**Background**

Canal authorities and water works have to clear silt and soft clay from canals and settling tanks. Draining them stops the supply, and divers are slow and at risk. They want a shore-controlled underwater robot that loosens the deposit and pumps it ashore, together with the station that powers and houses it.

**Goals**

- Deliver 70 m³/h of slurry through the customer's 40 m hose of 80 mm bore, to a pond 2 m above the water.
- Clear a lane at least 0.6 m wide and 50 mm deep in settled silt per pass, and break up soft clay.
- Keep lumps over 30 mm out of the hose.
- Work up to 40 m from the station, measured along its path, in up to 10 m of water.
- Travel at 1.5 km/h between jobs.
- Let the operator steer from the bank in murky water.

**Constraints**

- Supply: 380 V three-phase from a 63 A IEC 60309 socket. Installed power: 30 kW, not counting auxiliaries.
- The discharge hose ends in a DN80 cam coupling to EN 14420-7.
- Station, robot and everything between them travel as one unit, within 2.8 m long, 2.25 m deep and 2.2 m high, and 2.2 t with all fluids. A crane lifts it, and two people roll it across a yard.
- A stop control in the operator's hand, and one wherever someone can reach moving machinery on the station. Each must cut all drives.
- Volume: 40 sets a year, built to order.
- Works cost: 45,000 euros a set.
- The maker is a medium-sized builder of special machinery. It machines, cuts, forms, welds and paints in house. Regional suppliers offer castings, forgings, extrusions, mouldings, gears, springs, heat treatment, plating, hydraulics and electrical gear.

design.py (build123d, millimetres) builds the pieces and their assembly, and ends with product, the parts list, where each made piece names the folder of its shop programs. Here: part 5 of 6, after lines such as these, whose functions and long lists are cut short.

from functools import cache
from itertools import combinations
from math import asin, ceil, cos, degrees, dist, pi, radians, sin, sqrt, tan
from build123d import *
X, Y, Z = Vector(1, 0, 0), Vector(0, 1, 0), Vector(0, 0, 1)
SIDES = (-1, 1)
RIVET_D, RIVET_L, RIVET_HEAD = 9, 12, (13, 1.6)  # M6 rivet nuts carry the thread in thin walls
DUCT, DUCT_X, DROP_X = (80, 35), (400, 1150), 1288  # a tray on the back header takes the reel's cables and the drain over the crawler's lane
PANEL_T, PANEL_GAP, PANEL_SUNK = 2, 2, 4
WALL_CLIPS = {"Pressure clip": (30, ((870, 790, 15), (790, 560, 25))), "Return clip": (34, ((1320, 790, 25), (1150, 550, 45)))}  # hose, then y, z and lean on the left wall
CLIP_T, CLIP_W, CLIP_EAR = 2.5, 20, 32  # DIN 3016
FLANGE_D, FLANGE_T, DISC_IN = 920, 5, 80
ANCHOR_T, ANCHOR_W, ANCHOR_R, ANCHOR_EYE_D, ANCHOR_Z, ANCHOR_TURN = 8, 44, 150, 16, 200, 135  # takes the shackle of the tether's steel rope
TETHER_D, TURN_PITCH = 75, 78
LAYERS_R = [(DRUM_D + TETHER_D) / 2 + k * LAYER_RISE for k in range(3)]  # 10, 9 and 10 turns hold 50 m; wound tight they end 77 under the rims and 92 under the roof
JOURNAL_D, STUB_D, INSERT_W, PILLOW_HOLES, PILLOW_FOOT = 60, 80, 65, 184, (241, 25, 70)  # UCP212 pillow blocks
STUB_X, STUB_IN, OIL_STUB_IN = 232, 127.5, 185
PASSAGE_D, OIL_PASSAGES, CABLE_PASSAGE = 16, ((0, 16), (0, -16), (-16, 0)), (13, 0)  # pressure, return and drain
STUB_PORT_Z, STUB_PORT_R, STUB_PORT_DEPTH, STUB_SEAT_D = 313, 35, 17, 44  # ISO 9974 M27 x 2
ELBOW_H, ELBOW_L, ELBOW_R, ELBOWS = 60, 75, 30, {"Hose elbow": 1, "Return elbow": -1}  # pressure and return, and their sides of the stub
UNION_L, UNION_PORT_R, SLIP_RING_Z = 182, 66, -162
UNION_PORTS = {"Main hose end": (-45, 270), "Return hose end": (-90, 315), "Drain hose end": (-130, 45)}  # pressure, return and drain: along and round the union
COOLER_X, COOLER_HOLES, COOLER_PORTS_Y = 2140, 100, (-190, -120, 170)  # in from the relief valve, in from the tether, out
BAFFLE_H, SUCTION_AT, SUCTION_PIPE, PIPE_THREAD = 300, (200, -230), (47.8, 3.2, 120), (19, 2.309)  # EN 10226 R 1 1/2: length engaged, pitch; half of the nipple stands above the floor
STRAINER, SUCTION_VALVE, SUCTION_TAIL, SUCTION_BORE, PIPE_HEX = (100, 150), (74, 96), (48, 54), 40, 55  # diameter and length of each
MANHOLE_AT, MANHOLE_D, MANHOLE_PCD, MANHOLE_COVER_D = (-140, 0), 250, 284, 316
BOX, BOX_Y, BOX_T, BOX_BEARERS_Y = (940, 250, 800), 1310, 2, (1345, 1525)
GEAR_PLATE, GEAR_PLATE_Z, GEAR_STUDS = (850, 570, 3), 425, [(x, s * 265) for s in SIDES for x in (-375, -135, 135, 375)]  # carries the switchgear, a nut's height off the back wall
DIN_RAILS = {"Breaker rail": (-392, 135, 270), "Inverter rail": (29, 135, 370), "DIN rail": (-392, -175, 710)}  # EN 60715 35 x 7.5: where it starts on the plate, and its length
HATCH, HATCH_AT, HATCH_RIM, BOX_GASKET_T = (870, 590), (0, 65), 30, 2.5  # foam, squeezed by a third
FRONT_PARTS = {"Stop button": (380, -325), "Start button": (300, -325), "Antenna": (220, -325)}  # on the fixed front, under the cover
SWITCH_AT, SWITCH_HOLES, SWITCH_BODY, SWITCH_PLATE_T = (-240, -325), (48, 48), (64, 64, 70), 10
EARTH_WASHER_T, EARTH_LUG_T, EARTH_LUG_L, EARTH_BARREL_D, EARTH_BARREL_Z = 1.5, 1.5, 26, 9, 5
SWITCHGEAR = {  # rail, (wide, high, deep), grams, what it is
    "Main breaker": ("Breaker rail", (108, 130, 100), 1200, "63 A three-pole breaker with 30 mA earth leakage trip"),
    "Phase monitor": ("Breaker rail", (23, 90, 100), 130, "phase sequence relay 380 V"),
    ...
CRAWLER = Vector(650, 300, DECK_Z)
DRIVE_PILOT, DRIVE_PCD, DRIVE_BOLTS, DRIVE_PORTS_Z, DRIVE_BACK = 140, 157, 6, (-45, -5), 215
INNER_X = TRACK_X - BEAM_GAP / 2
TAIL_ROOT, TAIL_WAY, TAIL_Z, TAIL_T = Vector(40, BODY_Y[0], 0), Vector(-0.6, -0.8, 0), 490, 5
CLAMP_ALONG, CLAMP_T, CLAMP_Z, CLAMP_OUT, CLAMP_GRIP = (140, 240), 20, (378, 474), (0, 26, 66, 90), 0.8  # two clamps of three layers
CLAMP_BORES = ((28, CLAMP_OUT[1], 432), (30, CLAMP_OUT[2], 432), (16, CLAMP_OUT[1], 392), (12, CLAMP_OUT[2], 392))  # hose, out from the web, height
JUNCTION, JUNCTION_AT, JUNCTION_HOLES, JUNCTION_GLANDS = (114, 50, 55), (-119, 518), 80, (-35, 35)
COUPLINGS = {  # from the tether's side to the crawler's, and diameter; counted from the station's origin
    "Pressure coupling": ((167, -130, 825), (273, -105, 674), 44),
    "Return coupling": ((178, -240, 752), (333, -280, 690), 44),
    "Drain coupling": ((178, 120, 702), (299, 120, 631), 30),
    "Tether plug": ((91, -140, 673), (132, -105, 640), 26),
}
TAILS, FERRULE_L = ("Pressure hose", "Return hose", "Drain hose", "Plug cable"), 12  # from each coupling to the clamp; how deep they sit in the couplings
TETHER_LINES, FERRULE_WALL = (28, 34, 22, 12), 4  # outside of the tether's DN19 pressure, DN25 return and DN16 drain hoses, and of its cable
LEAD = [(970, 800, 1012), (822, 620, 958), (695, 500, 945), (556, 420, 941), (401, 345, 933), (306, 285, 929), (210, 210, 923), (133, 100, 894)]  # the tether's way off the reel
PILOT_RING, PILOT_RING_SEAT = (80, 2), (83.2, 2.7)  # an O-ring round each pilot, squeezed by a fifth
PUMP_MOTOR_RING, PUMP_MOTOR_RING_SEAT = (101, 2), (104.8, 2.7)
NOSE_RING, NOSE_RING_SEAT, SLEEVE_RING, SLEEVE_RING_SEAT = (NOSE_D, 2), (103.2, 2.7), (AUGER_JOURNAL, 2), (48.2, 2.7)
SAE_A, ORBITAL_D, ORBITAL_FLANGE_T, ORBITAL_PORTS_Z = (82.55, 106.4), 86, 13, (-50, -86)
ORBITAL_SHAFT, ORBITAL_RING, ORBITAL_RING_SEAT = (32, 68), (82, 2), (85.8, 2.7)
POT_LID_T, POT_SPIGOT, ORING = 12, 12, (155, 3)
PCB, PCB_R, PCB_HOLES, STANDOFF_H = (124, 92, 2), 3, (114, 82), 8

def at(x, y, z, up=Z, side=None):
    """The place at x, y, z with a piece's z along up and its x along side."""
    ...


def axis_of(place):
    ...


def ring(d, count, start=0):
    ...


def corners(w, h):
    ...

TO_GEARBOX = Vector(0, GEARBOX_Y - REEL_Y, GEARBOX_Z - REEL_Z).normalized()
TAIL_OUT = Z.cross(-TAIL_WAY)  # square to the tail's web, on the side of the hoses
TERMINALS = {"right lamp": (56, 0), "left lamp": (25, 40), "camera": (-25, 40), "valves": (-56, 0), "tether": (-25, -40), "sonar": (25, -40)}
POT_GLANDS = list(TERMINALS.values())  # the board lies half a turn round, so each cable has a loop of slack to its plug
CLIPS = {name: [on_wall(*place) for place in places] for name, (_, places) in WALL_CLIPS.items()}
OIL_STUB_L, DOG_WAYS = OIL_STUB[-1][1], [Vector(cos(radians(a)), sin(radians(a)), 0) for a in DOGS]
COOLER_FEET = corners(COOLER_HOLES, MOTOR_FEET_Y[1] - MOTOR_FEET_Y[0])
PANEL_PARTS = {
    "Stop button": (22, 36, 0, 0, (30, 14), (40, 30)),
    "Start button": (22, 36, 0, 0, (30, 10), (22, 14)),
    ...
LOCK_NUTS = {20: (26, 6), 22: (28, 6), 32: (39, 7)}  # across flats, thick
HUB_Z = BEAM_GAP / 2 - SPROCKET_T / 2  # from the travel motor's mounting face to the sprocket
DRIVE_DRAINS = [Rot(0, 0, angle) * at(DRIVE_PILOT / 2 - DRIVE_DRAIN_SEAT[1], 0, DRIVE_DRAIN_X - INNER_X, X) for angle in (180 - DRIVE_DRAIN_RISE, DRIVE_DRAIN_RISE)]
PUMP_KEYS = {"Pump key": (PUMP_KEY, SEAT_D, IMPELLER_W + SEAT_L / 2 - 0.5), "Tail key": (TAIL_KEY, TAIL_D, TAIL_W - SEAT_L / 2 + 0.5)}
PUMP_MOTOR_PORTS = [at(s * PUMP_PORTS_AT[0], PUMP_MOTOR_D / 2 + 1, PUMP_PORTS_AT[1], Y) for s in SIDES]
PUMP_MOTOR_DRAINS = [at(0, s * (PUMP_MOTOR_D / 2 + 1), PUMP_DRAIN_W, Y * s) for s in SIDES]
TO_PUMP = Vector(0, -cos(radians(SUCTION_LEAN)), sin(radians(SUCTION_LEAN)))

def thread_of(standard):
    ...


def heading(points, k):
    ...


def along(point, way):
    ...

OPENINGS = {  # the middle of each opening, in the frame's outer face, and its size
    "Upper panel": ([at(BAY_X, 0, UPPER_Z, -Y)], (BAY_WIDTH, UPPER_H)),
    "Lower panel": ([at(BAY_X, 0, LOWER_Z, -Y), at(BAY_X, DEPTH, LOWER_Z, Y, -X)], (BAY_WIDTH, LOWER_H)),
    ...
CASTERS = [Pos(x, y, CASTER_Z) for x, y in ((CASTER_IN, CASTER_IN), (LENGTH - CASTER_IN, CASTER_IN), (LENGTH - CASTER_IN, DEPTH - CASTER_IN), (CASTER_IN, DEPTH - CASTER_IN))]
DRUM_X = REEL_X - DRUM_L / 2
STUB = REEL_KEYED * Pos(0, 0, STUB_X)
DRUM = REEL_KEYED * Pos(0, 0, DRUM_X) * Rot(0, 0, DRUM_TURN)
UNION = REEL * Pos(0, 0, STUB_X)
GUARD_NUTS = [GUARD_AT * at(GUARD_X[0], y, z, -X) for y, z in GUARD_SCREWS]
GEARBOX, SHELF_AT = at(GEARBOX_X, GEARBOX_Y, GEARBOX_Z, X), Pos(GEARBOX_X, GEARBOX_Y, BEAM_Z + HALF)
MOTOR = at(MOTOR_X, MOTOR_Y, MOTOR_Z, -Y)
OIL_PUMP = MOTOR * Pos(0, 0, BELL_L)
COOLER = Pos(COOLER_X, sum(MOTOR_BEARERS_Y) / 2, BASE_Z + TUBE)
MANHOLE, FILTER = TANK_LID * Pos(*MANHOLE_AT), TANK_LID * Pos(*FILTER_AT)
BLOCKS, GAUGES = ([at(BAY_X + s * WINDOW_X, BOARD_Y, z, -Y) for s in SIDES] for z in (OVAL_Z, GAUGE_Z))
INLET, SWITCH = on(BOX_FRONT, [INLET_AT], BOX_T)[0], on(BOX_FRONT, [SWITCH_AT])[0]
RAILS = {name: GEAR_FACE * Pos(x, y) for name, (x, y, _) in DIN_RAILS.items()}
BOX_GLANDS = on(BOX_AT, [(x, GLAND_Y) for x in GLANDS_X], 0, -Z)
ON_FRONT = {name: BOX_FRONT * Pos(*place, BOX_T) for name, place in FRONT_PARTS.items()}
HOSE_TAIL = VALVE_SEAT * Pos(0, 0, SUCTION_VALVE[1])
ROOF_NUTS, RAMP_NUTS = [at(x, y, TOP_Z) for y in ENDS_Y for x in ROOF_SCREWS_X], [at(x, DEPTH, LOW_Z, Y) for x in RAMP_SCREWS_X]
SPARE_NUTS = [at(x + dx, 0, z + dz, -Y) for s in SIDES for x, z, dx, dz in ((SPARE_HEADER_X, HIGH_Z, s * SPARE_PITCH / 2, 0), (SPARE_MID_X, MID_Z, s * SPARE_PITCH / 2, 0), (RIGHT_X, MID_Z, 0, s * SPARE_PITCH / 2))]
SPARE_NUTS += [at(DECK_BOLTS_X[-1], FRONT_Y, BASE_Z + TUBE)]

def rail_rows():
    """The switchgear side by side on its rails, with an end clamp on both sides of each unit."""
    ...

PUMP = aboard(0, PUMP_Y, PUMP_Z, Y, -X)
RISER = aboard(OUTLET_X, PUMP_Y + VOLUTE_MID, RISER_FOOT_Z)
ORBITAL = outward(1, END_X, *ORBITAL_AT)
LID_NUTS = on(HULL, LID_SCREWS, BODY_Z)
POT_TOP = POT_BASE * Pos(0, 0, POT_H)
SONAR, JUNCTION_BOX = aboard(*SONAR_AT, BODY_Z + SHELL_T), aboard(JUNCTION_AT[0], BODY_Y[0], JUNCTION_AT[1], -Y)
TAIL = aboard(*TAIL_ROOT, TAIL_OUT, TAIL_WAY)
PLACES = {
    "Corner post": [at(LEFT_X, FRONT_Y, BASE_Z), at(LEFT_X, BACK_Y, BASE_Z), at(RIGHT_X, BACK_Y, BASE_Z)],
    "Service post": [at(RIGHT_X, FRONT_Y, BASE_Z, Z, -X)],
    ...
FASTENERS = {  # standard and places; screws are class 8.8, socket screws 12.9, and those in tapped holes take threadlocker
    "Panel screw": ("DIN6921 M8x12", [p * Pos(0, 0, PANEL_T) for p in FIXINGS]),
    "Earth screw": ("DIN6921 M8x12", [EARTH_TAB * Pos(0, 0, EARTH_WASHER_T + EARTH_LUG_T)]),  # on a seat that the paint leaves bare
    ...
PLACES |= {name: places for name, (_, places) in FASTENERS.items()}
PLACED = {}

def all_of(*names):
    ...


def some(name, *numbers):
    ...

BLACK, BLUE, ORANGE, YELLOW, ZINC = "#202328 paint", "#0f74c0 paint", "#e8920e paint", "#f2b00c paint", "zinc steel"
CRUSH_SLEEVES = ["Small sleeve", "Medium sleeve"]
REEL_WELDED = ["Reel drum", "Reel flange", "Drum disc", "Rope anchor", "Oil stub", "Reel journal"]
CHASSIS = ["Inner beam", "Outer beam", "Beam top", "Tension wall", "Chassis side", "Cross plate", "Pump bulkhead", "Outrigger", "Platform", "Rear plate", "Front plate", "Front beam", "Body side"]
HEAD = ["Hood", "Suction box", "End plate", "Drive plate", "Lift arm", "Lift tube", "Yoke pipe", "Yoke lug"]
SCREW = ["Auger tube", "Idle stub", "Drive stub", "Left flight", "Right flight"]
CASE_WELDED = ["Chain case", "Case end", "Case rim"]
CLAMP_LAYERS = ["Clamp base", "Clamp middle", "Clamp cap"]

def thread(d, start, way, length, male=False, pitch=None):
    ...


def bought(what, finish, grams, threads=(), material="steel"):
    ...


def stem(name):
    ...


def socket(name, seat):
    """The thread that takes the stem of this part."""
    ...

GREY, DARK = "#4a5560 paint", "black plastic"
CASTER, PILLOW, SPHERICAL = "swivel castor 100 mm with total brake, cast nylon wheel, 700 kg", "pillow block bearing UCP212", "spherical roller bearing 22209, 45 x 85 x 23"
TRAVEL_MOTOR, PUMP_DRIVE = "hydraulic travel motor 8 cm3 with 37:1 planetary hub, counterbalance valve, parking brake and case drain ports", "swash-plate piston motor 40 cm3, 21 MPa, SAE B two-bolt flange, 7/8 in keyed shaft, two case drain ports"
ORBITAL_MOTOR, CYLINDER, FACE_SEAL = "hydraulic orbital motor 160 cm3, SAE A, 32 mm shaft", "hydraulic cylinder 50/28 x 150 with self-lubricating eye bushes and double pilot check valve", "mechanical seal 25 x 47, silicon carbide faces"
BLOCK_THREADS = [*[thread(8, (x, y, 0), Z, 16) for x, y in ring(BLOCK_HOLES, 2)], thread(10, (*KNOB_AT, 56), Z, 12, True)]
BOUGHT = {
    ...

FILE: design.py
    "Oil cooler": bought("air-blast oil cooler 100 L/min with bypass check and guarded fan 380 V 180 W", BLACK, 19000, [thread(10, (x, y, 0), Z, 20) for x, y in COOLER_FEET], "aluminium"),
    "Return filter": bought("tank-top return filter 160 L/min, 20 micron", "aluminium", 3000, material="aluminium"),
    "Breather": bought("filler breather M20", "chrome", 200, stem("Breather")),
    "Level switch": bought("oil level and temperature switch 24 V, with float and 300 mm probe", DARK, 300, stem("Level switch")),
    "Sight glass": bought("oil sight glass M20 with bonded seal", "brass", 60, stem("Sight glass"), "brass"),
    "Relief valve": bought("relief valve 19 MPa with unloading solenoid 24 V 30 W", BLACK, 4200, BLOCK_THREADS),
    "Flow valve": bought("proportional flow valve 100 L/min 24 V 30 W", BLACK, 4200, BLOCK_THREADS),
    "Relief knob": bought("star knob 44 M10", "#c0281e plastic", 30, [thread(10, (0, 0, 0), Z, 14)], "PA6"),
    "Flow knob": bought("star knob 44 M10", DARK, 30, [thread(10, (0, 0, 0), Z, 14)], "PA6"),
    "Pressure gauge": bought("pressure gauge 63 mm, 25 MPa, bulkhead stem", BLACK, 300, stem("Pressure gauge")),
    **{name: bought(f"mounting rail EN 60715 35 x 7.5, {length} long", ZINC, round(0.36 * length)) for name, (*_, length) in DIN_RAILS.items()},
    **{name: bought(f"{what}, with {'DIN rail clip' if rail else 'four fixing holes'}", "light grey plastic", grams, material="PC") for name, (rail, _, grams, what) in SWITCHGEAR.items()},
    "End clamp": bought("screw end clamp for DIN rail", "light grey plastic", 18, material="PA6"),
    "Main switch": bought("three-pole main switch 380 V 63 A, four-hole front mounting", "light grey plastic", 300, [thread(5, (x, y, 0), -Z, 12) for x, y in corners(*SWITCH_HOLES)], "PA6"),
    "Switch handle": bought("padlockable handle with sealed plate", "#c0281e plastic", 70, material="PA6"),
    "Stop button": bought("emergency stop button 22 mm, 24 V, two break contacts", "#c0281e plastic", 80, stem("Stop button"), "PA6"),
    "Start button": bought("push button 22 mm, 24 V, start and reset", "green plastic", 50, stem("Start button"), "PA6"),
    "Antenna": bought("bulkhead antenna", DARK, 60, stem("Antenna"), "ABS"),
    "Mains inlet": bought("mains inlet IEC 60309, 380 V 63 A, five pins, with flange seal", "#c0281e plastic", 600, material="PA6"),
    "Box gland": bought("cable gland M32 with a sealing insert to suit its cables", DARK, 50, stem("Box gland"), "PA6"),
    "Small lock nut": bought("lock nut M20 x 1.5", "stainless steel", 12, [thread(20, (0, 0, 0), Z, LOCK_NUTS[20][1], pitch=1.5)]),
    "Button nut": bought("lock nut M22 x 1.5", DARK, 3, [thread(22, (0, 0, 0), Z, LOCK_NUTS[22][1], pitch=1.5)], "PA6"),
    "Large lock nut": bought("lock nut M32 x 1.5", "stainless steel", 25, [thread(32, (0, 0, 0), Z, LOCK_NUTS[32][1], pitch=1.5)]),
    "Handset": bought("cordless radio handset with 7 in screen, two sticks and stop", "#f2b00c plastic", 1800, material="ABS"),
    "Track": bought("rubber track 180 x 72 x 31 with steel cores", "black rubber", 21000, material="rubber"),
    "Travel motor": bought(TRAVEL_MOTOR, BLACK, 10000, [*[thread(10, (x, y, 0), Z, 16) for x, y in ring(DRIVE_PCD, DRIVE_BOLTS)], *[thread(18, (0, y, DRIVE_BACK - INNER_X), Z, 16, pitch=1.5) for y in DRIVE_PORTS_Z], *[socket("Small hose end", seat) for seat in DRIVE_DRAINS]]),
    "Travel hub": bought(TRAVEL_MOTOR, BLACK, 7000, [thread(10, (x, y, HUB_Z), -Z, 16) for x, y in ring(DRIVE_PCD, DRIVE_BOLTS)]),
    "Junction box": bought("potted junction box IP68", "#f2b00c plastic", 400, [thread(6, (x, y, 0), Z, 12) for x, y in ring(JUNCTION_HOLES, 2)], "PC"),
    "Eye bolt": bought("lifting eye bolt DIN 580 M16", ZINC, 280, [thread(16, (0, 0, 0), -Z, 27, True)]),
    "Bearing inner": {"bought": "BEARING 6205"},
    "Bearing outer": {"bought": "BEARING 6205"},
    "Seal seat": bought(FACE_SEAL, "blackened steel", 40),
    "Seal face": bought(FACE_SEAL, "stainless steel", 70),
    "Pump motor": bought(PUMP_DRIVE, ZINC, 11000, [*[socket("Feed hose end", seat) for seat in PUMP_MOTOR_PORTS], *[socket("Hose end", seat) for seat in PUMP_MOTOR_DRAINS]]),
    "Pump motor shaft": bought(PUMP_DRIVE, "steel", 370),
    "Cylinder barrel": bought(CYLINDER, BLACK, 3400),
    "Cylinder rod": bought(CYLINDER, "chrome", 1700),
    "Auger bearing inner": bought(SPHERICAL, "steel", 320),
    "Auger bearing outer": bought(SPHERICAL, "steel", 260),
    "Support ring": bought("support washer DIN 988 S 45 x 55 x 3", "steel", 18),
    "Auger motor": bought(ORBITAL_MOTOR, BLACK, 5600),
    "Auger motor shaft": bought(ORBITAL_MOTOR, "steel", 430),
    "Valve bank": bought("five-section flow-sharing proportional valve bank with port reliefs and make-up checks, ten coils 24 V 0.8 A", ZINC, 11000),
    "Hose end": bought("hose end DN10, M18 x 1.5", ZINC, 90, stem("Hose end")),
    "Feed hose end": bought("hose end DN12, M22 x 1.5", ZINC, 140, stem("Feed hose end")),
    "Main hose end": bought("hose end DN19, M27 x 2", ZINC, 260, stem("Main hose end")),
    "Return hose end": bought("hose end DN25, M27 x 2", ZINC, 340, stem("Return hose end")),
    "Hose elbow": bought("swivel hose end DN19, swept 90 degrees, on a stud M27 x 2", ZINC, 420, stem("Main hose end")),
    "Return elbow": bought("swivel hose end DN25, swept 90 degrees, on a stud M27 x 2", ZINC, 560, stem("Return hose end")),
    "Drain hose end": bought("hose end DN16, M18 x 1.5", ZINC, 170, stem("Drain hose end")),
    "Small hose end": bought("hose end DN6, M12 x 1.5", ZINC, 50, stem("Small hose end")),
    "Drain tee": bought("swivel branch tee M18 x 1.5 with two hose ends DN6", ZINC, 170, stem("Hose end")),
    "Floor union": bought("bulkhead hose union DN10, M20 x 1.5", ZINC, 140, stem("Floor union")),
    "Gland": bought("cable gland M20 IP68", "stainless steel", 45, stem("Gland")),
    "Pot seal": {"bought": f"ORING {ORING[0]}x{ORING[1]}"},
    "Pilot ring": {"bought": f"ORING {PILOT_RING[0]}x{PILOT_RING[1]}"},
    "Pump motor ring": {"bought": f"ORING {PUMP_MOTOR_RING[0]}x{PUMP_MOTOR_RING[1]}"},
    "Nose ring": {"bought": f"ORING {NOSE_RING[0]}x{NOSE_RING[1]}"},
    "Sleeve ring": {"bought": f"ORING {SLEEVE_RING[0]}x{SLEEVE_RING[1]}"},
    "Motor ring": {"bought": f"ORING {ORBITAL_RING[0]}x{ORBITAL_RING[1]}"},
    "Board post": bought("hexagon spacer M3 x 8, male and female", "brass", 2, [thread(3, (0, 0, 0), -Z, 6, True), thread(3, (0, 0, STANDOFF_H), -Z, 6)], "brass"),
    "Lamp": bought("underwater LED lamp 24 V 18 W IP68", "stainless steel", 700, stem("Lamp")),
    "Camera": bought("underwater camera 1080p 24 V 4 W IP68", "stainless steel", 600, stem("Camera")),
    "Sonar": bought("scanning sonar 24 V 5 W, RS-485", DARK, 400, stem("Sonar"), "acetal"),
    "Return coupling": bought("quick coupling ISO 7241 DN19, 106 L/min, with a reducing DN25 hose end on its plug and a DN19 hose end on its socket", ZINC, 950),
    "Pressure coupling": bought("quick coupling ISO 7241 DN19, 106 L/min, with two DN19 hose ends, its socket on the tether", ZINC, 800),
    "Drain coupling": bought("quick coupling ISO 7241 DN10, with a DN16 hose end on its socket and a DN10 hose end on its plug", ZINC, 350),
    "Tether plug": bought("waterproof plug and socket, six pins, 24 V 15 A", "stainless steel", 150),
    "Return hose": bought("high-flex two-wire hose DN19, 21 MPa, a third of the SAE bend radius: R80", "black rubber", 330, material="rubber"),
    "Pressure hose": bought("high-flex two-wire hose DN19, 21 MPa, thin cover, a third of the SAE bend radius: R80", "black rubber", 330, material="rubber"),
    "Drain hose": bought("high-flex two-wire hose DN10, 21 MPa, a third of the SAE bend radius: R45", "black rubber", 60, material="rubber"),
    "Plug cable": bought("underwater cable 2 x 2.5 mm2 with two pairs", "black rubber", 90, material="rubber"),
}


# ---- What moves as one
def bushes_of(k):
    """The bushes and seals of a roller (1 to 6), an idler (7, 8) or the lift tube (9)."""
    return [copy for name in ("Bush", "Axle seal") for copy in some(name, 2 * k - 1, 2 * k)]


TRACK_SIDES = ("left", "right")
FRAME_RIVETS = range(1, len(ROOF_NUTS + SPARE_NUTS + RAMP_NUTS) + 1)
LID_RIVETS = range(FRAME_RIVETS.stop, FRAME_RIVETS.stop + len(LID_NUTS))
GUARD_RIVETS = range(LID_RIVETS.stop, LID_RIVETS.stop + len(GUARD_NUTS))
BODIES = {
    "station": [],
    "reel": [*all_of(*REEL_WELDED, "Tether coil", "Cable tie", "Pillow insert", "Reel key", "Reel wheel", "Union rotor", "Dog screw", "Stub plug", *ELBOWS), *some("Set screw", 1, 2, 3), "Drain hose end-1"],
    "reel pinion": [*all_of("Gearmotor shaft", "Reel pinion"), "Set screw-4"],
    "oil pump": [*all_of("Main motor shaft", "Jaw coupling", "Oil pump shaft"), "Set screw-5"],
    **{f"caster {k}": some("Caster fork", k) for k in range(1, 5)},
    **{f"caster wheel {k}": some("Caster wheel", k) for k in range(1, 5)},
    "crawler": [
        *all_of(*CHASSIS, "Body lid", "Tail web", "Tail plate", *CLAMP_LAYERS, "Clamp bolt", "Clamp nut", "Edge trim", "Junction box", "Junction screw", "Eye bolt", "Eye nut", "Lid screw", "Lamp", "Camera", "Sonar", *COUPLINGS, *TAILS),
        *all_of("Track", "Travel motor", "Travel motor screw", "Axle", "Axle washer", "Axle bolt", "Fork back", "Fork leg", "Jack bolt", "Jack nut", "Jack lock nut", "Pivot shaft", "Pivot keeper", "Pivot bolt"),
        *all_of("Pump casing", "Bearing housing", "Bearing outer", "Seal seat", "Bearing spacer", "Oiler spacer", "Pump motor", "Cover gasket", "Suction cover", "Outlet gasket", "Riser foot", "Riser pipe", "Outlet flange"),
        *all_of("Casing bolt", "Housing bolt", "Pump motor screw", "Pilot ring", "Pump motor ring", "Suction cover bolt", "Riser bolt", "Flange gasket", "Outlet coupler", "Coupler bolt", "Housing plug"),
        *all_of("Anode", "Anode bolt", "Anode nut", "Rear screw", "Rear nut"), *some("Grease nipple", *range(1, 9)),
        *all_of("Port plate", "Valve bank", "Valve gasket", "Valve rim", "Valve cover", "Valve cover end", "Feed hose end", "Small hose end", "Drain plug", "Drain tee", "Floor union", "Gland", "Bank screw", "Valve cover screw", "Port plate bolt"),
        *all_of("Electronics pot", "Pot lid", "Pot seal", "Board post", "Driver board", "Pot bolt", "Pot lid screw", "Board screw"),
        *some("Small lock nut", *range(5, 13)), *some("Hose end", *range(1, 13), 14), *some("Main hose end", 1, 2), *some("Rivet nut", *LID_RIVETS),
        *all_of("Cylinder lug"), "Hose spigot-1", "Slurry cuff-1", "Slurry band-1", "Cylinder pin-1", "Pin washer-1", "Pin bolt-1",
    ],
    **{f"{side} sprocket": [f"Travel hub-{k + 1}", f"Sprocket-{k + 1}", *all_of("Sprocket screw")[k * DRIVE_BOLTS : (k + 1) * DRIVE_BOLTS]] for k, side in enumerate(TRACK_SIDES)},
    **{f"{side} idler": [f"Idler-{k + 1}", *bushes_of(7 + k)] for k, side in enumerate(TRACK_SIDES)},
    **{f"roller {k}": [f"Roller-{k}", *bushes_of(k)] for k in range(1, 7)},
    "impeller": all_of("Impeller", "Pump shaft", *PUMP_KEYS, "Bearing inner", "Seal face", "Drive sleeve", "Pump motor shaft", "Impeller washer", "Lock washer", "Impeller bolt"),
    "head": [
        *all_of(*HEAD, "Auger motor", "Auger motor screw", "Auger chain", "Trash rack", "Rack screw"),
        *all_of("Auger bearing outer", "Idle housing", "Idle gasket", "Idle cap", "Idle housing bolt", "Drive housing", "Nose ring", "Bearing retainer", "Drive housing bolt"),
        *all_of("Motor plate", "Motor plate bolt", "Motor ring", "Neck seal", "Chain tensioner", "Tensioner screw", *CASE_WELDED, "Case gasket", "Case bolt", "Oil plug"),
        *bushes_of(9), "Grease nipple-9", "Hose spigot-2", "Slurry cuff-2", "Slurry band-2", "Cylinder pin-2", "Pin washer-2", "Pin bolt-2",
    ],
    "auger": [*all_of(*SCREW, "Knife", "Seal sleeve", "Sleeve ring", "Auger bearing inner", "Support ring", "Auger key", "Auger wheel", "Stub washer", "Stub bolt"), "Set screw-6"],
    "auger pinion": [*all_of("Auger motor shaft", "Auger pinion"), "Set screw-7"],
    "barrel": ["Cylinder barrel-1"],
    "rod": ["Cylinder rod-1"],
}


def hinge(name, base, place, axis=None, moves=None, **more):
    return {"name": name, "type": "hinge", "on": base, "moves": moves or name, "at": list(place.position), "axis": list(axis or axis_of(place)), **more}


def welded(names):
    """A weld wherever two of these copies meet along a seam."""
    boxes, seams = {name: PLACED[name].bounding_box(optimal=False) for name in names}, []
    for a, b in combinations(names, 2):
        shared = sorted(min(p, q) - max(u, v) for u, p, v, q in zip(boxes[a].min, boxes[a].max, boxes[b].min, boxes[b].max))
        if shared[0] > -0.5 and shared[1] > 2.5 and PLACED[a].distance_to(PLACED[b]) < 0.5:
            seams.append([a, b, "weld"])
    return seams


def riveted(nuts, walls):
    return [[nut, wall, "crimp"] for nut in nuts for wall in walls if PLACED[wall].distance_to(PLACED[nut].center()) < RIVET_L]


def on_rails():
    """The copies on each rail, in the order in which they stand."""
    names = sorted(all_of(*rail_rows()), key=lambda name: PLACED[name].position.X)
    middles = {f"{rail}-1": (RAILS[rail] * Pos(length / 2, 0)).position for rail, (*_, length) in DIN_RAILS.items()}
    offsets = {rail: {name: PLACED[name].position - middle for name in names} for rail, middle in middles.items()}
    return {rail: [name for name, off in row.items() if abs(off.Z) < 1 and abs(off.X) < length / 2] for (rail, row), (*_, length) in zip(offsets.items(), DIN_RAILS.values())}


# ---- Order of assembly
def put(way, travel, *names):
    """One step: a copy, several that don't touch, or a group."""
    return [{"put": list(names), "from": list(way), "travel": travel}]


def each(way, travel, names):
    return [step for name in names for step in put(way, travel, name)]


def axially(name, *numbers, travel=None, back=False):
    """Copies that go in along their own axis, as screws and nuts do."""
    travel, ways = travel or thread_of(FASTENERS[name][0])[1] + 25, {}
    for k in numbers or range(1, len(PLACES[name]) + 1):
        ways.setdefault(tuple(round(-v if back else v, 6) for v in axis_of(PLACES[name][k - 1])), []).append(f"{name}-{k}")
    return [step for way, names in ways.items() for step in put(way, travel, *names)]


def group(name, *steps):
    return [{"group": name, "steps": [step for some_steps in steps for step in some_steps]}]


def first(*names):
    return [{"put": list(names)}]


def moved(name, *path):
    return [{"put": [name], "path": [list(move) for move in path]}]


def round_corner(name, numbers, out, *then):
    """Screws and nuts that are brought in from the side, and go home along their axis."""
    return [step for k in numbers for step in moved(f"{name}-{k}", axis_of(PLACES[name][k - 1]) * out, *then)]


def from_around(name, numbers, out, place):
    """The same, for a ring of them about the axis of a place."""
    aside = [(PLACES[name][k - 1].position - place.position).project_to_plane(Plane(place.position * 0, z_dir=axis_of(place))).normalized() for k in numbers]
    return [step for k, way in zip(numbers, aside) for step in round_corner(name, [k], out, way * 150)]


def by_windows():
    """The fittings that reach the stub through the windows of the drum."""
    window = Plane(DRUM).y_dir
    return [
        *[step for name in (*all_of("Stub plug"), "Drain hose end-1") for step in moved(name, X * 25, window * STUB_D, -X * 25, window * FLANGE_D)],
        *[step for name, s in ELBOWS.items() for step in round_corner(name, [1], 25, Plane(PLACES[name][0]).x_dir * STUB_D, window * s * FLANGE_D)],
    ]


def earthed(k, *inside):
    """An earth stud with all that sits on it. What lies inside the box comes through the hatch."""
    stack = [round_corner(name, [k], 40, Z * 180, Y * 300) if name in inside else axially(name, k, travel=40) for name in ON_STUD]
    return [step for steps in stack for step in steps]


def under_tail(name):
    return [step for copy in all_of(name) for step in moved(copy, TAIL_OUT * 35, -Z * 150, -Y * 700)]


def wound(*names, how="wound"):
    return [{"put": [name], "in_place": how} for name in names]


FAR = 2400
ON_STUD = ("Earth stud", "Earth washer", "Stud nut", "Earth lug", "Earth nut")


def station_order():
    return [
        first(*all_of("Corner post", "Service post")),
        put(Z, FAR, "Base rail-1", "Sill rail-1"), put(Z, FAR, *some("Depth rail", 1, 2, 3)), put(Z, FAR, *all_of("Bolt rail", "Cross rail", "Motor bearer")),
        put(Z, FAR, *all_of("Deck bearer", "Divider post")), put(Z, FAR, *all_of("Mid rail")), put(Z, FAR, *some("Depth rail", 4, 5, 6)), put(Z, FAR, *all_of("Bay bearer")),
        put(Z, FAR, *all_of("Short rail")), put(Z, FAR, *all_of("Hanger post")), put(Z, FAR, *all_of("Reel beam", "Drive beam")), put(Z, FAR, "Drive shelf-1"),
        put(Z, FAR, *all_of("Header rail")), put(Z, FAR, *some("Depth rail", 7, 8, 9)), put(Z, 200, "Cable tray-1"), put(-X, 150, "Torque pin-1"),
        *[axially(name, travel=60) for name in CRUSH_SLEEVES], axially("Panel tab", travel=60), axially("Hold down pad", travel=30), axially("Strap lug", travel=60), put(Z, 200, *all_of("Lifting ear")), put(-Z, 50, *all_of("Caster plate")), axially("Rivet nut", *FRAME_RIVETS, travel=30),
        axially("Earth washer", 4, travel=30), axially("Earth lug", 4, travel=30), axially("Earth screw"),
        *[put(-Z, 150, *some("Caster top", k), *some("Caster fork", k), *some("Caster wheel", k)) + from_around("Caster bolt", range(4 * k - 3, 4 * k + 1), 14, p) for k, p in enumerate(CASTERS, 1)],
        moved("Deck-1", Z * 110, Y * FAR), axially("Deck bolt"), axially("Deck nut"), moved("Tread plate-1", Z * 10, Y * FAR), axially("Tread screw"), axially("Tread nut"), axially("Spare screw"),
        put(Z, 100, *all_of("Motor mount")), axially("Mount bolt"),
        group("power unit", first("Main motor-1", "Main motor shaft-1"), put(-Y, 200, "Jaw coupling-1"), axially("Set screw", 5), put(-Y, 250, "Bell housing-1"), axially("Bell screw"), from_around("Bell nut", range(1, 5), 27, MOTOR), put(-Y, 100, "Oil pump-1", "Oil pump shaft-1"), axially("Oil pump screw")),
        moved("@power unit", Z * 10, -Y * FAR), round_corner("Motor bolt", (1, 3), 45, -X * FAR), round_corner("Motor bolt", (2, 4), 45, X * FAR), put(X, 500, "Oil cooler-1"), axially("Cooler bolt"),
        group("tank", first("Tank shell-1"), put(Z, 500, "Tank baffle-1"), put(Z, 500, *all_of("Tank end")), put(-Z, 100, *all_of("Tank foot", "Suction nipple", "Drain boss")), put(Z, 50, "Tank top-1"),
              moved("Suction strainer-1", Z * 30, Vector(MANHOLE_AT) - Vector(SUCTION_AT) - Y * MANHOLE_D / 4, Z * 500),
              axially("Drain cock", travel=30), axially("Sight glass", travel=30), round_corner("Small lock nut", [4], 500, Z * 200),
              axially("Hose end", 13, travel=30), axially("Drain hose end", 2, travel=30), put(Z, 50, "Tank gasket-1"), put(Z, 50, "Tank cover-1"), axially("Tank cover bolt"), put(Z, 330, "Return filter-1", "Breather-1", "Level switch-1"), axially("Filter screw")),
        moved("@tank", Z * 65, -Y * FAR), axially("Bay bolt", 3, 4, 5, 6), axially("Bay nut", 3, 4, 5, 6), each(-Z, 50, all_of("Suction valve", "Suction tail", "Oil cuff", "Oil band")),
        group("valve board", first("Gauge board-1"), put(-Y, 50, *all_of("Relief valve", "Flow valve", "Pressure gauge")), axially("Valve block screw"), axially("Small lock nut", 1, 2, travel=30), put(-Y, 30, "Relief knob-1", "Flow knob-1")),
        moved("@valve board", Z * 60, -Y * 400), axially("Bay bolt", 1, 2), axially("Bay nut", 1, 2),
        group("switchgear", first("Mounting plate-1"), put(Y, 30, *all_of(*DIN_RAILS)), axially("Rail screw"), *[each(X * s, 1100, row[::s]) for row, s in zip(on_rails().values(), (1, -1, 1))],
              put(Y, 250, "Soft starter-1"), axially("Starter screw", travel=200)),
        group("control box", first("Box shell-1"), put(Y, 300, *all_of("Box side")), put(Y, 50, "Box front-1"), axially("Sealed rivet nut", travel=30), earthed(1, *ON_STUD[1:]), earthed(3, ON_STUD[0]),
              axially("Plate stud"), round_corner("Spacer nut", range(1, 9), 40, Z * 40, Y * 300), moved("@switchgear", Y * 20, Z * (BOX[2] / 2 + HATCH_AT[1] - GEAR_PLATE_Z), Y * 300), round_corner("Plate nut", range(1, 9), 200, Z * 40, Y * 100)),
        put(Y, 500, "@control box"), round_corner("Bay bolt", (7, 8, 9, 10), 260, Y * 500), axially("Bay nut", 7, 8, 9, 10), round_corner("Box gland", range(1, 7), 90, Y * 500), round_corner("Large lock nut", range(1, 7), 30, Y * 60, Z * 180, Y * 300),
        moved("Main switch-1", -Y * 20, Z * 160, Y * 300), put(Y, 50, *[f"{name}-1" for name in (*FRONT_PARTS, "Mains inlet", "Switch handle")]), axially("Switch screw"), axially("Inlet screw"), round_corner("Inlet nut", range(1, 5), 45, -X * 30, Z * 170, Y * 300),
        round_corner("Small lock nut", [3], 45, Z * 130, Y * 300), round_corner("Button nut", (1, 2), 45, Z * 130, Y * 300),
        group("box cover", first("Box cover-1"), put(Y, 50, "Handset tray-1"), axially("Tray screw"), axially("Tray nut"), earthed(2)),
        put(Y, 50, "Box gasket-1"), put(Y, 200, "@box cover"), axially("Cover screw"), moved("Handset-1", Z * 60, Y * 200),
        group("reel", first("Reel drum-1"), put(-X, 250, "Rope anchor-1"), put(-X, 200, "Drum disc-1"), put(X, 200, "Drum disc-2"), put(-X, 250, "Oil stub-1"), put(X, 200, "Reel journal-1"), put(-X, 200, "Reel flange-1"), put(X, 200, "Reel flange-2"),
              by_windows(), put(-X, 200, "Pillow block-1", "Pillow insert-1"), put(X, 200, "Pillow block-2", "Pillow insert-2"), put(-TO_GEARBOX, 30, "Reel key-1"), put(-X, 100, "Reel wheel-1"),
              put(-X, 100, "Union rotor-1", "Union stator-1"), axially("Set screw", 1, 2, 3), axially("Dog screw", travel=30)),
        put(Z, 1000, "@reel"), put(-Z, 150, "Chain guard-1"), axially("Pillow bolt"), round_corner("Pillow nut", (1, 2), 500, -Y * FAR), round_corner("Pillow nut", (3, 4), 100, -Y * 600, -X * 200, -Y * FAR),
        put(-X, 150, "Torque strap-1"), axially("Strap screw"), *[round_corner(name, [len(PLACES[name])], 150, -X * 400) for name in UNION_PORTS],
        group("reel drive", first("Reel gearmotor-1", "Gearmotor shaft-1"), put(X, 60, "Reel pinion-1"), axially("Set screw", 4)),
        moved("@reel drive", Z * 100, X * 20, Z * 600), round_corner("Gearmotor bolt", range(1, 5), 100, -X * 400), wound("Reel chain-1"),
        group("guard", first("Guard hood-1"), put(X, 50, "Guard plate-1"), axially("Rivet nut", *GUARD_RIVETS, travel=30)), put(Z, 700, "@guard"), round_corner("Guard screw", (1, 2), 30, -Z * 500, -Y * FAR),
        wound("Tether coil-1"), wound(*all_of("Cable tie"), how="tied"),
    ]


def bushed(k):
    return [step for name in ("Bush", "Axle seal") for step in axially(name, 2 * k - 1, 2 * k, travel=40)]


def housed(name, k):
    """Sleeve, housing with its seals, and bearing at one end of the auger."""
    way = X * SIDES[k - 1]
    return [
        *group(name.lower(), first(f"{name}-1"), each(way, 70, some("Neck seal", 2 * k - 1, 2 * k))),
        *each(way, 150, [f"Sleeve ring-{k}", f"Seal sleeve-{k}", f"@{name.lower()}"]),
        *put(way, 150, f"Auger bearing inner-{k}", f"Auger bearing outer-{k}"),
    ]


def crawler_order():
    rollers = [step for k in range(1, 7) for step in group(f"roller {k}", first(f"Roller-{k}"), bushed(k)) + put(-Z, 120, f"@roller {k}")]
    forks = [
        step for k, s in zip((1, 2), SIDES)
        for step in group(f"fork {k}", first(f"Fork back-{k}"), put(Z, 80, *some("Fork leg", 2 * k - 1, 2 * k)), axially("Jack bolt", k), axially("Jack nut", 2 * k - 1, travel=140), axially("Jack nut", 2 * k, travel=140))
        + put(Y, 350, f"@fork {k}") + round_corner("Jack lock nut", [k], 43, X * s * 150)
    ]
    idlers = [step for k in (1, 2) for step in group(f"idler {k}", first(f"Idler-{k}"), bushed(6 + k)) + put(Y, 300, f"@idler {k}")]
    return [
        first(*all_of("Chassis side")), put(Z, 400, "Cross plate-1", "Pump bulkhead-1"), put(-Z, 200, *all_of("Outrigger")), put(-Z, 300, *all_of("Inner beam")),
        put(Z, 300, *all_of("Beam top")), put(Z, 300, *all_of("Tension wall")), put(-Z, 300, *all_of("Outer beam")), put(Z, 50, "Platform-1"), put(Z, 400, "Rear plate-1", "Front plate-1"), put(Z, 400, "Front beam-1"),
        put(-X, 200, "Body side-1"), put(X, 200, "Body side-2"), put(Y, 100, *all_of("Cylinder lug")), put(-Y, 300, "Tail web-1"), put(Z, 300, "Tail plate-1"), axially("Rivet nut", *LID_RIVETS, travel=30), wound(*all_of("Edge trim")),
        forks, idlers, rollers, axially("Axle", travel=140), axially("Grease nipple", *range(1, 9), travel=20), round_corner("Axle washer", range(1, 9), 10, -Z * 200), round_corner("Axle bolt", range(1, 9), 22, -Z * 200),
        *[put(X * s, 250, f"Travel motor-{k}", f"Travel hub-{k}") + put(X * s, 150, f"Sprocket-{k}") for k, s in zip((1, 2), SIDES)],
        round_corner("Travel motor screw", range(1, 13), 80, -Y * 400), axially("Sprocket screw"), axially("Hose end", 9, 10, 11, 12, travel=30), axially("Small hose end", travel=20), axially("Drain plug", travel=20),
        axially("Anode", 1, 2, travel=40), round_corner("Anode", [3], 70, X * 60, Z * 400), round_corner("Anode", [4], 70, -X * 60, Z * 400), axially("Anode bolt"), axially("Anode nut"), axially("Rear screw"), axially("Rear nut"),
        put(-Y, 100, "Junction box-1"), axially("Junction screw"), axially("Eye bolt", travel=40), round_corner("Eye nut", (1, 3), 30, X * 120, Z * 400), round_corner("Eye nut", (2, 4), 30, -X * 120, Z * 400),
        axially("Floor union", travel=40), put(Y, 50, *all_of("Lamp", "Camera")), axially("Small lock nut", *range(5, 12), travel=35),
        group("pump shaft", first("Pump shaft-1"), put(Y, 100, "Bearing inner-1", "Bearing outer-1"), put(-Y, 150, "Oiler spacer-1"), put(-Y, 100, "Bearing inner-2", "Bearing outer-2"), put(-X, 20, "Tail key-1"), put(-Y, 80, "Drive sleeve-1")),
        group("riser", first("Riser foot-1"), put(Z, 50, "Riser pipe-1"), put(Z, 50, "Outlet flange-1")),
        group("suction cover", first("Suction cover-1"), put(Y, 50, "Hose spigot-1")),
        group("slurry pump", first("Bearing housing-1"), put(-Y, 250, "@pump shaft"), put(-Y, 100, "Bearing spacer-1"), put(-Y, 30, "Pump motor ring-1"), put(-Y, 80, "Pump motor-1", "Pump motor shaft-1"), axially("Pump motor screw", travel=180), axially("Housing plug", travel=70),
              axially("Feed hose end", 3, 4, travel=50), axially("Hose end", 14, travel=50), axially("Drain tee", travel=50),
              put(Y, 80, "Seal seat-1", "Seal face-1"), put(-X, 20, "Pump key-1"), put(Y, 100, "Pilot ring-1"), put(Y, 150, "Pump casing-1"), from_around("Housing bolt", range(1, 5), 35, PUMP), put(Y, 150, "Impeller-1"), axially("Impeller washer", travel=90), axially("Lock washer", travel=90), axially("Impeller bolt", travel=90),
              put(Y, 50, "Cover gasket-1"), put(Y, 50, "@suction cover"), axially("Suction cover bolt"), put(Z, 50, "Outlet gasket-1"), put(Z, 50, "@riser"), from_around("Riser bolt", range(1, 5), 35, RISER),
              put(Z, 50, "Flange gasket-1"), put(Z, 50, "Outlet coupler-1"), axially("Coupler bolt", travel=150)),
        put(Z, 700, "@slurry pump"), axially("Casing bolt"), put(Y, 50, "Slurry cuff-1"), put(Y, 50, "Slurry band-1"),
        group("valve cover", first("Valve cover-1"), put(X, 150, *all_of("Valve cover end")), put(X, 50, "Valve rim-1")),
        group("valve box", first("Port plate-1"), put(-X, 50, "Valve bank-1"), axially("Bank screw"), put(-X, 150, "Valve gasket-1"), put(-X, 150, "@valve cover"), axially("Valve cover screw"),
              axially("Gland", 7, travel=30), axially("Main hose end", 1, 2, travel=30), axially("Feed hose end", 1, 2, travel=30), axially("Hose end", *range(1, 9), travel=30)),
        moved("@valve box", Z * 10, X * 90, Z * 400), axially("Port plate bolt"),
        group("pot lid", first("Pot lid-1"), put(-Z, 30, "Pot seal-1"), axially("Gland", *range(1, 7), travel=30)),
        group("pot", first("Electronics pot-1"), axially("Board post", travel=60), put(Z, 60, "Driver board-1"), axially("Board screw", travel=50), put(Z, 50, "@pot lid"), axially("Pot lid screw")),
        put(Z, 400, "@pot"), round_corner("Pot bolt", [1], 30, X * 300), axially("Pot bolt", 2, 3, travel=350),
        group("auger", first("Auger tube-1"), each(X, 400, all_of("Left flight")), each(-X, 400, all_of("Right flight")), *[put(Plane(p).x_dir, 150, name) for name, p in zip(all_of("Knife"), PLACES["Knife"])], put(-X, 50, "Idle stub-1"), put(X, 50, "Drive stub-1")),
        group("motor plate", first("Motor plate-1"), put(-X, 30, "Motor ring-1", "Oil plug-1"), put(-X, 100, "Auger motor-1", "Auger motor shaft-1"), axially("Auger motor screw", travel=170)),
        group("chain case", first("Chain case-1"), put(-X, 120, *all_of("Case end")), put(-X, 50, "Case rim-1")),
        group("head", first("Hood-1"), put(-X, 50, "End plate-1"), put(X, 50, "Drive plate-1"), put((Z - Y).normalized(), 150, *all_of("Lift arm")), put(-Y, 400, "Suction box-1"), put(TO_PUMP, 400, "Hose spigot-2"),
              put(X, 450, "Lift tube-1"), put(Z, 100, *all_of("Yoke lug")), put(X, 350, "Yoke pipe-1"), put(Y, 350, "Trash rack-1"), axially("Rack screw"),
              put(TO_PUMP, 50, "Slurry cuff-2"), put(TO_PUMP, 50, "Slurry band-2"), axially("Grease nipple", 9, travel=20), bushed(9), put(X, 450, "Pivot shaft-1"), put((Y - Z).normalized(), 400, "@auger"),
              put(X, 200, "@motor plate"), axially("Motor plate bolt"), put(X, 150, "Nose ring-1"), housed("Drive housing", 2), put(X, 150, "Bearing retainer-1", "Support ring-1"), axially("Drive housing bolt"),
              put(-Z, 20, "Auger key-1"), put(X, 100, "Auger wheel-1", "Auger pinion-1"), housed("Idle housing", 1), axially("Stub washer", travel=40), axially("Stub bolt"), axially("Set screw", 6, 7),
              each(-X, 40, ["Idle gasket-1", "Idle cap-1", "Oil plug-2"]), axially("Idle housing bolt"), wound("Auger chain-1"), put(X, 100, "Chain tensioner-1"), axially("Tensioner screw"),
              put(X, 120, "Case gasket-1"), put(X, 120, "@chain case"), axially("Case bolt", travel=110)),
        put(Y, 500, "@head"), *[moved(f"Pivot keeper-{k}", X * s * 14, -Z * 200) for k, s in zip((1, 2), SIDES)], axially("Pivot bolt", travel=27), wound(*all_of("Track")),
        [{"put": ["Cylinder barrel-1", "Cylinder rod-1"], "path": [list(Z * 80), list(Y * 700)]}], axially("Cylinder pin", travel=70), axially("Pin washer"), axially("Pin bolt"),
        group("lid", first("Body lid-1"), put(Z, 30, "Sonar-1"), axially("Small lock nut", 12, travel=30)), put(Z, 100, "@lid"), axially("Lid screw"),
    ]


def order():
    closing = [
        put(Y, FAR, "@crawler"), put(Y, FAR, *all_of("Ramp")), axially("Ramp screw"),
        under_tail("Clamp base"), wound(*all_of(*TAILS[::2]), how="threaded"), under_tail("Clamp middle"), wound(*all_of(*TAILS[1::2]), how="threaded"),
        under_tail("Clamp cap"), axially("Clamp bolt", travel=115), under_tail("Clamp nut"),
        *[moved(f"{name}-1", axis_of(PLACES[name][0]) * -30, Z * 120, -Y * 500) for name in sorted(COUPLINGS, key=lambda name: -COUPLINGS[name][0][1])],
        put(Z, 150, "Roof-1"), axially("Roof screw"), *[axially(name, travel=50) for name in OPENINGS], axially("Panel screw"), axially("Hold down", travel=30), axially("Hold down bolt"),
        *[axially(name, travel=50) for name in CLIPS], axially("Clip screw"), round_corner("Clip nut", range(1, 5), 60, Y * FAR), axially("Stop button", 2, travel=60), axially("Button nut", 3, travel=60),
    ]
    return [step for steps in [*station_order(), group("crawler", *crawler_order()), *closing] for step in steps]


# ---- Hoses and cables
RUBBER, GREY_PVC, EARTH = "black rubber", "grey plastic", "#7fb221 plastic"


def port(place, x=0, y=0, z=0, way=Z):
    """Where a line leaves a piece, and which way."""
    return place * at(x, y, z, way)


def leave(place, straight):
    return [place.position, (place * Pos(0, 0, straight)).position]


def reach(place, straight):
    return leave(place, straight)[::-1]


def through(place, before, after):
    return [(place * Pos(0, 0, z)).position for z in (before, after)]


def local(*points):
    return [CRAWLER + Vector(p) for p in points]


def run(d, body, *way, finish=RUBBER, straight=0):
    """A line along these corners, each rounded as widely as its neighbours allow. A body's name among them carries the corners after it."""
    points, bodies = [], []
    for item in way:
        if isinstance(item, str):
            body = item
        else:
            points, bodies = [*points, Vector(item)], [*bodies, body]
    legs = [b - a for a, b in zip(points, points[1:])]
    ways = [leg.normalized() for leg in legs]
    turns = [0, *[tan(radians(a.get_angle(b)) / 2) for a, b in zip(ways, ways[1:])], 0]
    room = [(leg.length - straight * (k in (0, len(legs) - 1))) / max(turns[k] + turns[k + 1], 0.001) for k, leg in enumerate(legs)]
    stations = [(bodies[0], points[0], ways[0])]
    for k in range(1, len(legs)):
        radius, before, after = min(room[k - 1], room[k], 10 * d), ways[k - 1], ways[k]
        middle = points[k] + (after - before).normalized() * radius * (sqrt(1 + turns[k] ** 2) - 1) if turns[k] > 0.3 else None
        stations += [(bodies[k], points[k] - before * radius * turns[k], before), *[(bodies[k], middle, before + after)] * (middle is not None), (bodies[k], points[k] + after * radius * turns[k], after)]
    stations.append((bodies[-1], points[-1], ways[-1]))
    stations = [a for a, b in zip(stations, [*stations[1:], None]) if b is None or (a[1] - b[1]).length > 0.01]
    return {"d": d, "finish": finish, "through": [[name, list(point), list(heading.normalized())] for name, point, heading in stations]}


def hose(d, body, *way):
    """High-flex two-wire hose, straight where it leaves its ferrules. It may bend to R35 in DN6, R45 in DN10, R60 in DN12, R70 in DN16, R80 in DN19 and R150 in DN25."""
    return run(d, body, *way, straight=d / 2)

def top(name, x=0, side=1):
    _, h, depth = SWITCHGEAR[name][1]
    return port(PLACES[name][0], x, side * h / 2, 0.45 * depth, Y * side)


def bottom(name, x=0):
    return top(name, x, -1)


def behind(name):
    return port(ON_FRONT[name], z=-PANEL_PARTS[name][1], way=-Z)


def tip(name, number):
    return port(PLACES[name][number - 1], z=PANEL_PARTS[name][-1][1])


def root(name, number=1):
    return port(PLACES[name][number - 1], z=-PANEL_PARTS[name][1], way=-Z)


def valve_port(number, x):
    return port(BLOCKS[number], x, -78, 22, -Y)


def coupling_end(name, far=False):
    place = PLACES[name][0]
    return port(place, z=dist(*COUPLINGS[name][:2])) if far else port(place, way=-Z)


def pot_entry(name):
    """Straight down through a gland of the pot's lid."""
    return port(PLACES["Gland"][list(TERMINALS).index(name)], z=-PANEL_PARTS["Gland"][1])


def pigtail(name):
    """The cores of a cable, half round the pot to their plug, so that the lid lifts 120 mm before they are pulled."""
    start = list(TERMINALS).index(name)
    loop = [(POT_TOP * Pos(*POT_GLANDS[(start + k) % len(POT_GLANDS)], -POT_SPIGOT - 10 - 8 * k)).position for k in range(4)]
    return run(5, "crawler", pot_entry(name).position, *loop, port(PLACES["Driver board"][0], *TERMINALS[name], PCB[2]).position)


def clipped(name):
    """Down through the clips of the left wall."""
    return [point for clip in CLIPS[name] for point in through(port(clip, z=WALL_CLIPS[name][0] / 2 + CLIP_T, way=-Y), -70, 70)]


def in_tray(out, d, *down_to):
    """Along the tray, and down beside the divider post."""
    start, end = through(port(PLACES["Cable tray"][0], 0, -out, PANEL_T + d / 2 + 1, X), -150, DROP_X - DUCT_X[0])
    return [start, end, *[Vector(end.X, end.Y, z) for z in down_to]]


def in_lead(x, y):
    return port(along(LEAD[-1], heading(LEAD, len(LEAD) - 1)), x, y)


def clamp_mouth(number, outer=False):
    _, out, z = CLAMP_BORES[number]
    return port(TAIL, CLAMP_ALONG[outer], z, out, X if outer else -X)


def hoop(place, r, d, finish):
    loop = [place * Rot(0, 0, 60 * k) * at(r, 0, 0, Y) for k in range(7)]
    return {"d": d, "finish": finish, "through": [["crawler", list(p.position), list(axis_of(p))] for p in loop]}


def lead_tie(number, back=0):
    return hoop(along(LEAD[number], heading(LEAD, number)) * Pos(0, 0, -back), TETHER_D / 2 + 1, 4, "white plastic")


JUNCTION_PORTS = [port(JUNCTION_BOX, x, JUNCTION[1] / 2 + 14, 28, Y) for x in JUNCTION_GLANDS]
ORBITAL_PORTS = [port(ORBITAL, 0, 75, z, Y) for z in ORBITAL_PORTS_Z]
EARTH_LUGS = [port(p, -EARTH_LUG_L, 0, EARTH_BARREL_Z, -X) for p in PLACES["Earth lug"]]
COOLER_PORTS = [port(COOLER, 30, y, 520) for y in COOLER_PORTS_Y]


def on_drum(angle, z):
    """Where a line from the stub has come through its window, and lies round the drum in the tether's first turns."""
    return port(DRUM * Rot(0, 0, angle), LAYERS_R[0], 0, z, Y)


TAIL_WAYS = [
    hose(28, "crawler", *leave(coupling_end("Pressure coupling", True), 85), (440, 35, 680), *reach(clamp_mouth(0, True), 160)),  # pressure tail
    hose(30, "crawler", *leave(coupling_end("Return coupling", True), 125), (405, 185, 625), *reach(clamp_mouth(1, True), 50)),  # return tail
    hose(16, "crawler", *leave(coupling_end("Drain coupling", True), 60), (405, 165, 680), *reach(clamp_mouth(2, True), 70)),  # drain tail
    run(12, "crawler", *leave(coupling_end("Tether plug", True), 205), (280, 45, 550), *reach(clamp_mouth(3, True), 10)),  # cable tail
]


def tail(number):
    """A hose from inside its coupling right through the clamp."""
    way = [(Vector(point), Vector(heading)) for _, point, heading in TAIL_WAYS[number]["through"]]
    way = [(way[0][0] - way[0][1] * FERRULE_L, way[0][1]), *way, (clamp_mouth(number).position, -TAIL_WAY)]
    with BuildPart() as part:
        with BuildLine() as path:
            for (a, out), (b, arrival) in zip(way, way[1:]):
                if out.get_angle(arrival) < 0.01:
                    Line(a, b)
                else:
                    TangentArc(a, b, tangent=out)
        with BuildSketch(Plane(way[0][0], z_dir=way[0][1])):
            Circle(TAIL_WAYS[number]["d"] / 2)
        sweep(path=path.line)
    return part.part


def station_lines():
    """Oil, mains and signals of the station, but for the two hoses on the left wall."""
    return [
        run(60, "station", *leave(port(HOSE_TAIL, z=SUCTION_TAIL[1]), 100), *reach(port(OIL_PUMP, 100, 45, 102, X), 210)),  # suction
        hose(30, "station", *leave(port(OIL_PUMP, -100, 45, 170, -X), 165), (1380, 155, 605), *reach(valve_port(0, -45), 200)),  # pump to relief valve
        hose(30, "station", *leave(valve_port(0, 0), 185), *reach(valve_port(1, -45), 185)),  # relief valve to flow valve
        hose(30, "station", *leave(tip("Main hose end", 3), 60), (95, 895, 1040), (30, 910, 930), *clipped("Pressure clip"), (30, 550, 270), (-5, 340, 190), (300, 340, 160), (1000, 350, 160), (1180, 350, 215), (1400, 320, 220), (2105, 230, 225), *reach(valve_port(1, 0), 500)),  # rotary union, from the flow valve
        hose(34, "station", *leave(tip("Return hose end", 1), 100), (135, 1330, 1105), (30, 1350, 925), *clipped("Return clip"), (25, 515, 200), (180, 490, 155), (1000, 500, 155), (1180, 520, 215), (1400, 600, 225), (1425, 740, 900), (2000, 895, 915), *reach(COOLER_PORTS[1], 200)),  # rotary union to cooler
        hose(34, "station", *leave(COOLER_PORTS[2], 695), *reach(port(FILTER, 0, 80, 42, Y), 195)),  # cooler to filter
        hose(26, "station", *leave(valve_port(0, 45), 165), (1500, 330, 880), (2125, 625, 815), *reach(COOLER_PORTS[0], 160)),  # relief valve to cooler
        hose(TETHER_LINES[2], "station", *leave(tip("Drain hose end", 3), 450), (110, 1540, 1855), *in_tray(62, TETHER_LINES[2]), (1405, 1255, 1885), *reach(tip("Drain hose end", 2), 200)),  # drain, freely into the tank
        hose(16, "station", *leave(port(OIL_PUMP, 0, 110, 60, Y), 245), (1350, 530, 905), (1350, 500, 1675), *reach(tip("Hose end", 13), 135)),  # case drain of the oil pump
        run(6, "station", *leave(port(BLOCKS[0], 0, 64, 22, Y), 40), (1475, 70, 1435), (1465, 145, 1435), *reach(root("Pressure gauge", 1), 40)),  # pump pressure gauge
        run(6, "station", *leave(port(BLOCKS[1], 0, 64, 22, Y), 40), (2055, 70, 1435), (2065, 145, 1435), *reach(root("Pressure gauge", 2), 40)),  # line pressure gauge
        run(20, "station", *leave(port(INLET, z=-25, way=-Z), 160), *reach(port(SWITCH, z=-SWITCH_BODY[2], way=-Z), 115)),  # inlet to main switch
        run(20, "station", *leave(port(SWITCH, 0, SWITCH_BODY[1] / 2, -40, Y), 615), *reach(top("Main breaker"), 100)),  # main switch to breaker
        run(18, "station", *leave(bottom("Main breaker", -20), 85), *reach(bottom("Main contactor"), 85), finish=GREY_PVC),  # breaker to contactor
        run(18, "station", *leave(top("Main contactor"), 105), *reach(top("Soft starter"), 65), finish=GREY_PVC),  # contactor to soft starter
        run(20, "station", *leave(bottom("Soft starter"), 70), (1595, 1435, 1405), *through(BOX_GLANDS[1], -80, 130), (1675, 1300, 700), *reach(port(MOTOR, 0, 220, -300, -Z), 100)),  # soft starter to motor
        run(12, "station", *leave(bottom("Main breaker", 30), 40), (2040, 1500, 1490), (1565, 1510, 1500), *reach(bottom("Power terminals", -40), 55), finish=GREY_PVC),  # breaker to terminals
        run(6, "station", *leave(top("Power terminals", 50), 165), *reach(top("Phase monitor"), 155), finish=GREY_PVC),  # terminals to phase monitor
        run(9, "station", *leave(top("Power terminals", 10), 95), *reach(top("Reel contactor"), 90), finish=GREY_PVC),  # terminals to reel contactor
        run(9, "station", *leave(bottom("Reel contactor", 10), 65), *reach(bottom("Reel inverter", 28), 35), finish=GREY_PVC),  # reel contactor to inverter
        run(8, "station", *leave(bottom("Reel contactor", 20), 40), (1590, 1435, 1525), (1555, 1435, 1700), *reach(top("Fan starter"), 50), finish=GREY_PVC),  # reel contactor to fan starter, so that a stop cuts the fan too
        run(8, "station", *leave(bottom("Power terminals", 0), 155), *reach(top("Power supply", -20), 80), finish=GREY_PVC),  # terminals to power supply
        run(8, "station", *leave(port(INLET, 0, 20, -25, -Z), 30), (2125, 1500, 1435), (1565, 1465, 1440), *reach(bottom("Power terminals", 18), 105), finish=EARTH),  # earth from the inlet
        run(8, "station", *leave(EARTH_LUGS[2], 60), *reach(EARTH_LUGS[3], 50), finish=EARTH),  # earth of the frame
        run(8, "station", *leave(bottom("Power terminals", 60), 300), *reach(EARTH_LUGS[0], 50), finish=EARTH),  # earth of the box
        run(8, "station", *leave(bottom("Power terminals", 35), 70), (1390, 1440, 1460), *reach(EARTH_LUGS[1], 45), finish=EARTH),  # earth of the cover
        run(9, "station", *leave(bottom("Power supply", -25), 95), *reach(bottom("Signal terminals", -65), 130), finish=GREY_PVC),  # 24 V to the signal terminals
        run(9, "station", *leave(bottom("Power supply", -5), 95), (2000, 1480, 1135), (1500, 1500, 1150), *reach(bottom("Tether relay"), 80), finish=GREY_PVC),  # 24 V to the tether relay
        run(9, "station", *leave(top("Tether relay", -10), 45), *reach(top("Signal terminals", 30), 55), finish=GREY_PVC),  # tether relay to the tether's terminals
        run(6, "station", *leave(bottom("Power supply", 20), 35), *reach(bottom("PLC", -45), 45), finish=GREY_PVC),  # 24 V to the PLC
        run(6, "station", *leave(bottom("PLC", 40), 25), *reach(bottom("Safety relay", -15), 25), finish=GREY_PVC),  # PLC and safety relay
        run(6, "station", *leave(bottom("PLC", 15), 60), *reach(bottom("Radio receiver"), 55), finish=GREY_PVC),  # PLC and radio
        run(10, "station", *leave(bottom("PLC", -15), 115), *reach(bottom("Signal terminals", -40), 150), finish=GREY_PVC),  # PLC and signal terminals
        run(6, "station", *leave(top("PLC", 40), 85), *reach(bottom("Reel inverter", -20), 75), finish=GREY_PVC),  # PLC and inverter
        run(6, "station", *leave(top("PLC", -50), 75), *reach(bottom("Phase monitor"), 75), finish=GREY_PVC),  # PLC and phase monitor
        run(6, "station", *leave(top("PLC", 0), 60), *reach(bottom("Soft starter", -50), 40), finish=GREY_PVC),  # PLC and soft starter
        run(6, "station", *leave(top("PLC", 20), 45), (1940, 1500, 1400), (1470, 1500, 1400), *reach(top("Valve amplifier", 10), 45), finish=GREY_PVC),  # PLC and valve amplifier
        run(8, "station", *leave(top("Valve amplifier", -10), 65), *reach(top("Signal terminals", 5), 85), finish=GREY_PVC),  # valve amplifier: its 24 V, and both solenoids' terminals
        run(5, "station", *leave(top("Signal terminals", -55), 55), *reach(top("Radio receiver", 35), 30)),  # video, to the sender
        run(6, "station", *leave(top("Safety relay", -16), 20), *reach(bottom("Main contactor", 30), 55), finish=GREY_PVC),  # safety relay to the main contactor's coil
        run(6, "station", *leave(top("Safety relay", 16), 45), *reach(bottom("Reel contactor", -12), 130), finish=GREY_PVC),  # safety relay to the reel contactor's coil
        run(6, "station", *leave(top("Safety relay", 8), 70), *reach(bottom("Reel inverter", -8), 75), finish=GREY_PVC),  # safety relay to the inverter's safe torque off
        run(6, "station", *leave(bottom("Safety relay", 5), 50), (1850, 1480, 1190), (1560, 1480, 1190), *reach(bottom("Tether relay", -14), 55), finish=GREY_PVC),  # safety relay to the tether relay's coil
        run(6, "station", *leave(bottom("Safety relay", 15), 35), *reach(bottom("Radio receiver", -25), 30), finish=GREY_PVC),  # the handset's stop, from the receiver to the safety relay
        run(6, "station", *leave(behind("Stop button"), 25), (1405, 1490, 1415), (1830, 1445, 1420), *reach(top("Safety relay", -4), 55), finish=GREY_PVC),  # stop button
        run(6, "station", *leave(behind("Start button"), 25), (1475, 1505, 1430), (1945, 1465, 1430), *reach(top("PLC", -25), 80), finish=GREY_PVC),  # start button
        run(5, "station", *leave(behind("Antenna"), 25), (1565, 1505, 1395), *reach(top("Radio receiver"), 45)),  # antenna
        run(9, "station", *leave(bottom("Fan starter"), 55), (1695, 1415, 1385), *through(BOX_GLANDS[2], -80, 130), (1895, 1245, 600), *reach(port(COOLER, -170, 0, 265, -X), 40)),  # cooler fan
        run(13, "station", *leave(port(GEARBOX, 280, 190, 0, X), 80), (85, 750, 1855), (85, 1555, 1860), *in_tray(40, 13, 900), *through(BOX_GLANDS[0], 140, -80), (1445, 1465, 1350), *reach(bottom("Reel inverter", 10), 40)),  # reel motor and brake
        run(12, "station", *leave(port(UNION, 0, 80, SLIP_RING_Z, Y), 330), (75, 1565, 1880), *in_tray(26, 12, 925), (1600, 1570, 925), *through(BOX_GLANDS[3], 130, -75), (1700, 1430, 1155), *reach(bottom("Signal terminals", 0), 25)),  # tether cable, from the slip ring
        run(8, "station", *leave(port(GEARBOX, 0, 45, -100, Y), 300), (55, 400, 1855), (55, 1570, 1845), *in_tray(14, 8, 945), (1900, 1585, 925), *through(port(BOX_GLANDS[5], 0, 5), 60, -45), (1900, 1480, 1130), *reach(bottom("Signal terminals", 15), 55)),  # the reel's limit switch and encoder
        run(6, "station", *leave(root("Stop button", 2), 25), (55, 110, 1880), (60, 1595, 1875), *in_tray(7, 6, 960), (1950, 1595, 965), *through(port(BOX_GLANDS[5], 0, -5), 85, -75), *reach(bottom("Safety relay", -5), 55)),  # stop button by the reel
        run(6, "station", *leave(bottom("Signal terminals", 30), 65), (1935, 1435, 1155), *through(port(BOX_GLANDS[4], -7), -80, 125), (1555, 1195, 960), (1530, 75, 965), (1525, 40, 1140), *reach(port(BLOCKS[0], 52, 8, 60, X), 30)),  # unloading solenoid
        run(6, "station", *leave(bottom("Signal terminals", 45), 75), (1945, 1430, 1145), *through(port(BOX_GLANDS[4], 7), -75, 125), (2205, 1195, 960), (2220, 75, 965), (2215, 40, 1140), *reach(port(BLOCKS[1], 52, 8, 60, X), 30)),  # flow solenoid
        run(6, "station", *leave(bottom("Signal terminals", 60), 85), (1940, 1445, 1145), *through(BOX_GLANDS[4], -75, 125), (2050, 1205, 955), (2050, 1175, 1635), *reach(tip("Level switch", 1), 95)),  # level switch
        hose(TETHER_LINES[0], "reel", *leave(port(PLACES["Hose elbow"][0], ELBOW_L, 0, ELBOW_H, X), 135), on_drum(45, STUB_X + STUB_PORT_Z - DRUM_X).position),  # pressure, from the stub to the coil
        hose(TETHER_LINES[1], "reel", *leave(port(PLACES["Return elbow"][0], ELBOW_L, 0, ELBOW_H, X), 110), (on_drum(240, STUB_X + STUB_PORT_Z - DRUM_X) * Pos((TETHER_D - TETHER_LINES[1]) / 2, 0)).position),  # return, from the stub to the coil
        hose(TETHER_LINES[2], "reel", *leave(tip("Drain hose end", 1), 190), (605, 980, 1555), *reach(on_drum(45, 170), 85)),  # drain, from the stub to the coil
        run(12, "reel", *leave(port(STUB, *CABLE_PASSAGE, OIL_STUB_L), 45), *reach(on_drum(45, 195), 130)),  # cable, from the stub to the coil
        run(6, "reel", *leave(port(PLACES["Rope anchor"][0], ANCHOR_R, -ANCHOR_W / 2, 0, -Y), 5), *reach(on_drum(45, 210), 80), finish="steel"),  # steel rope, from its anchor to the coil
    ]
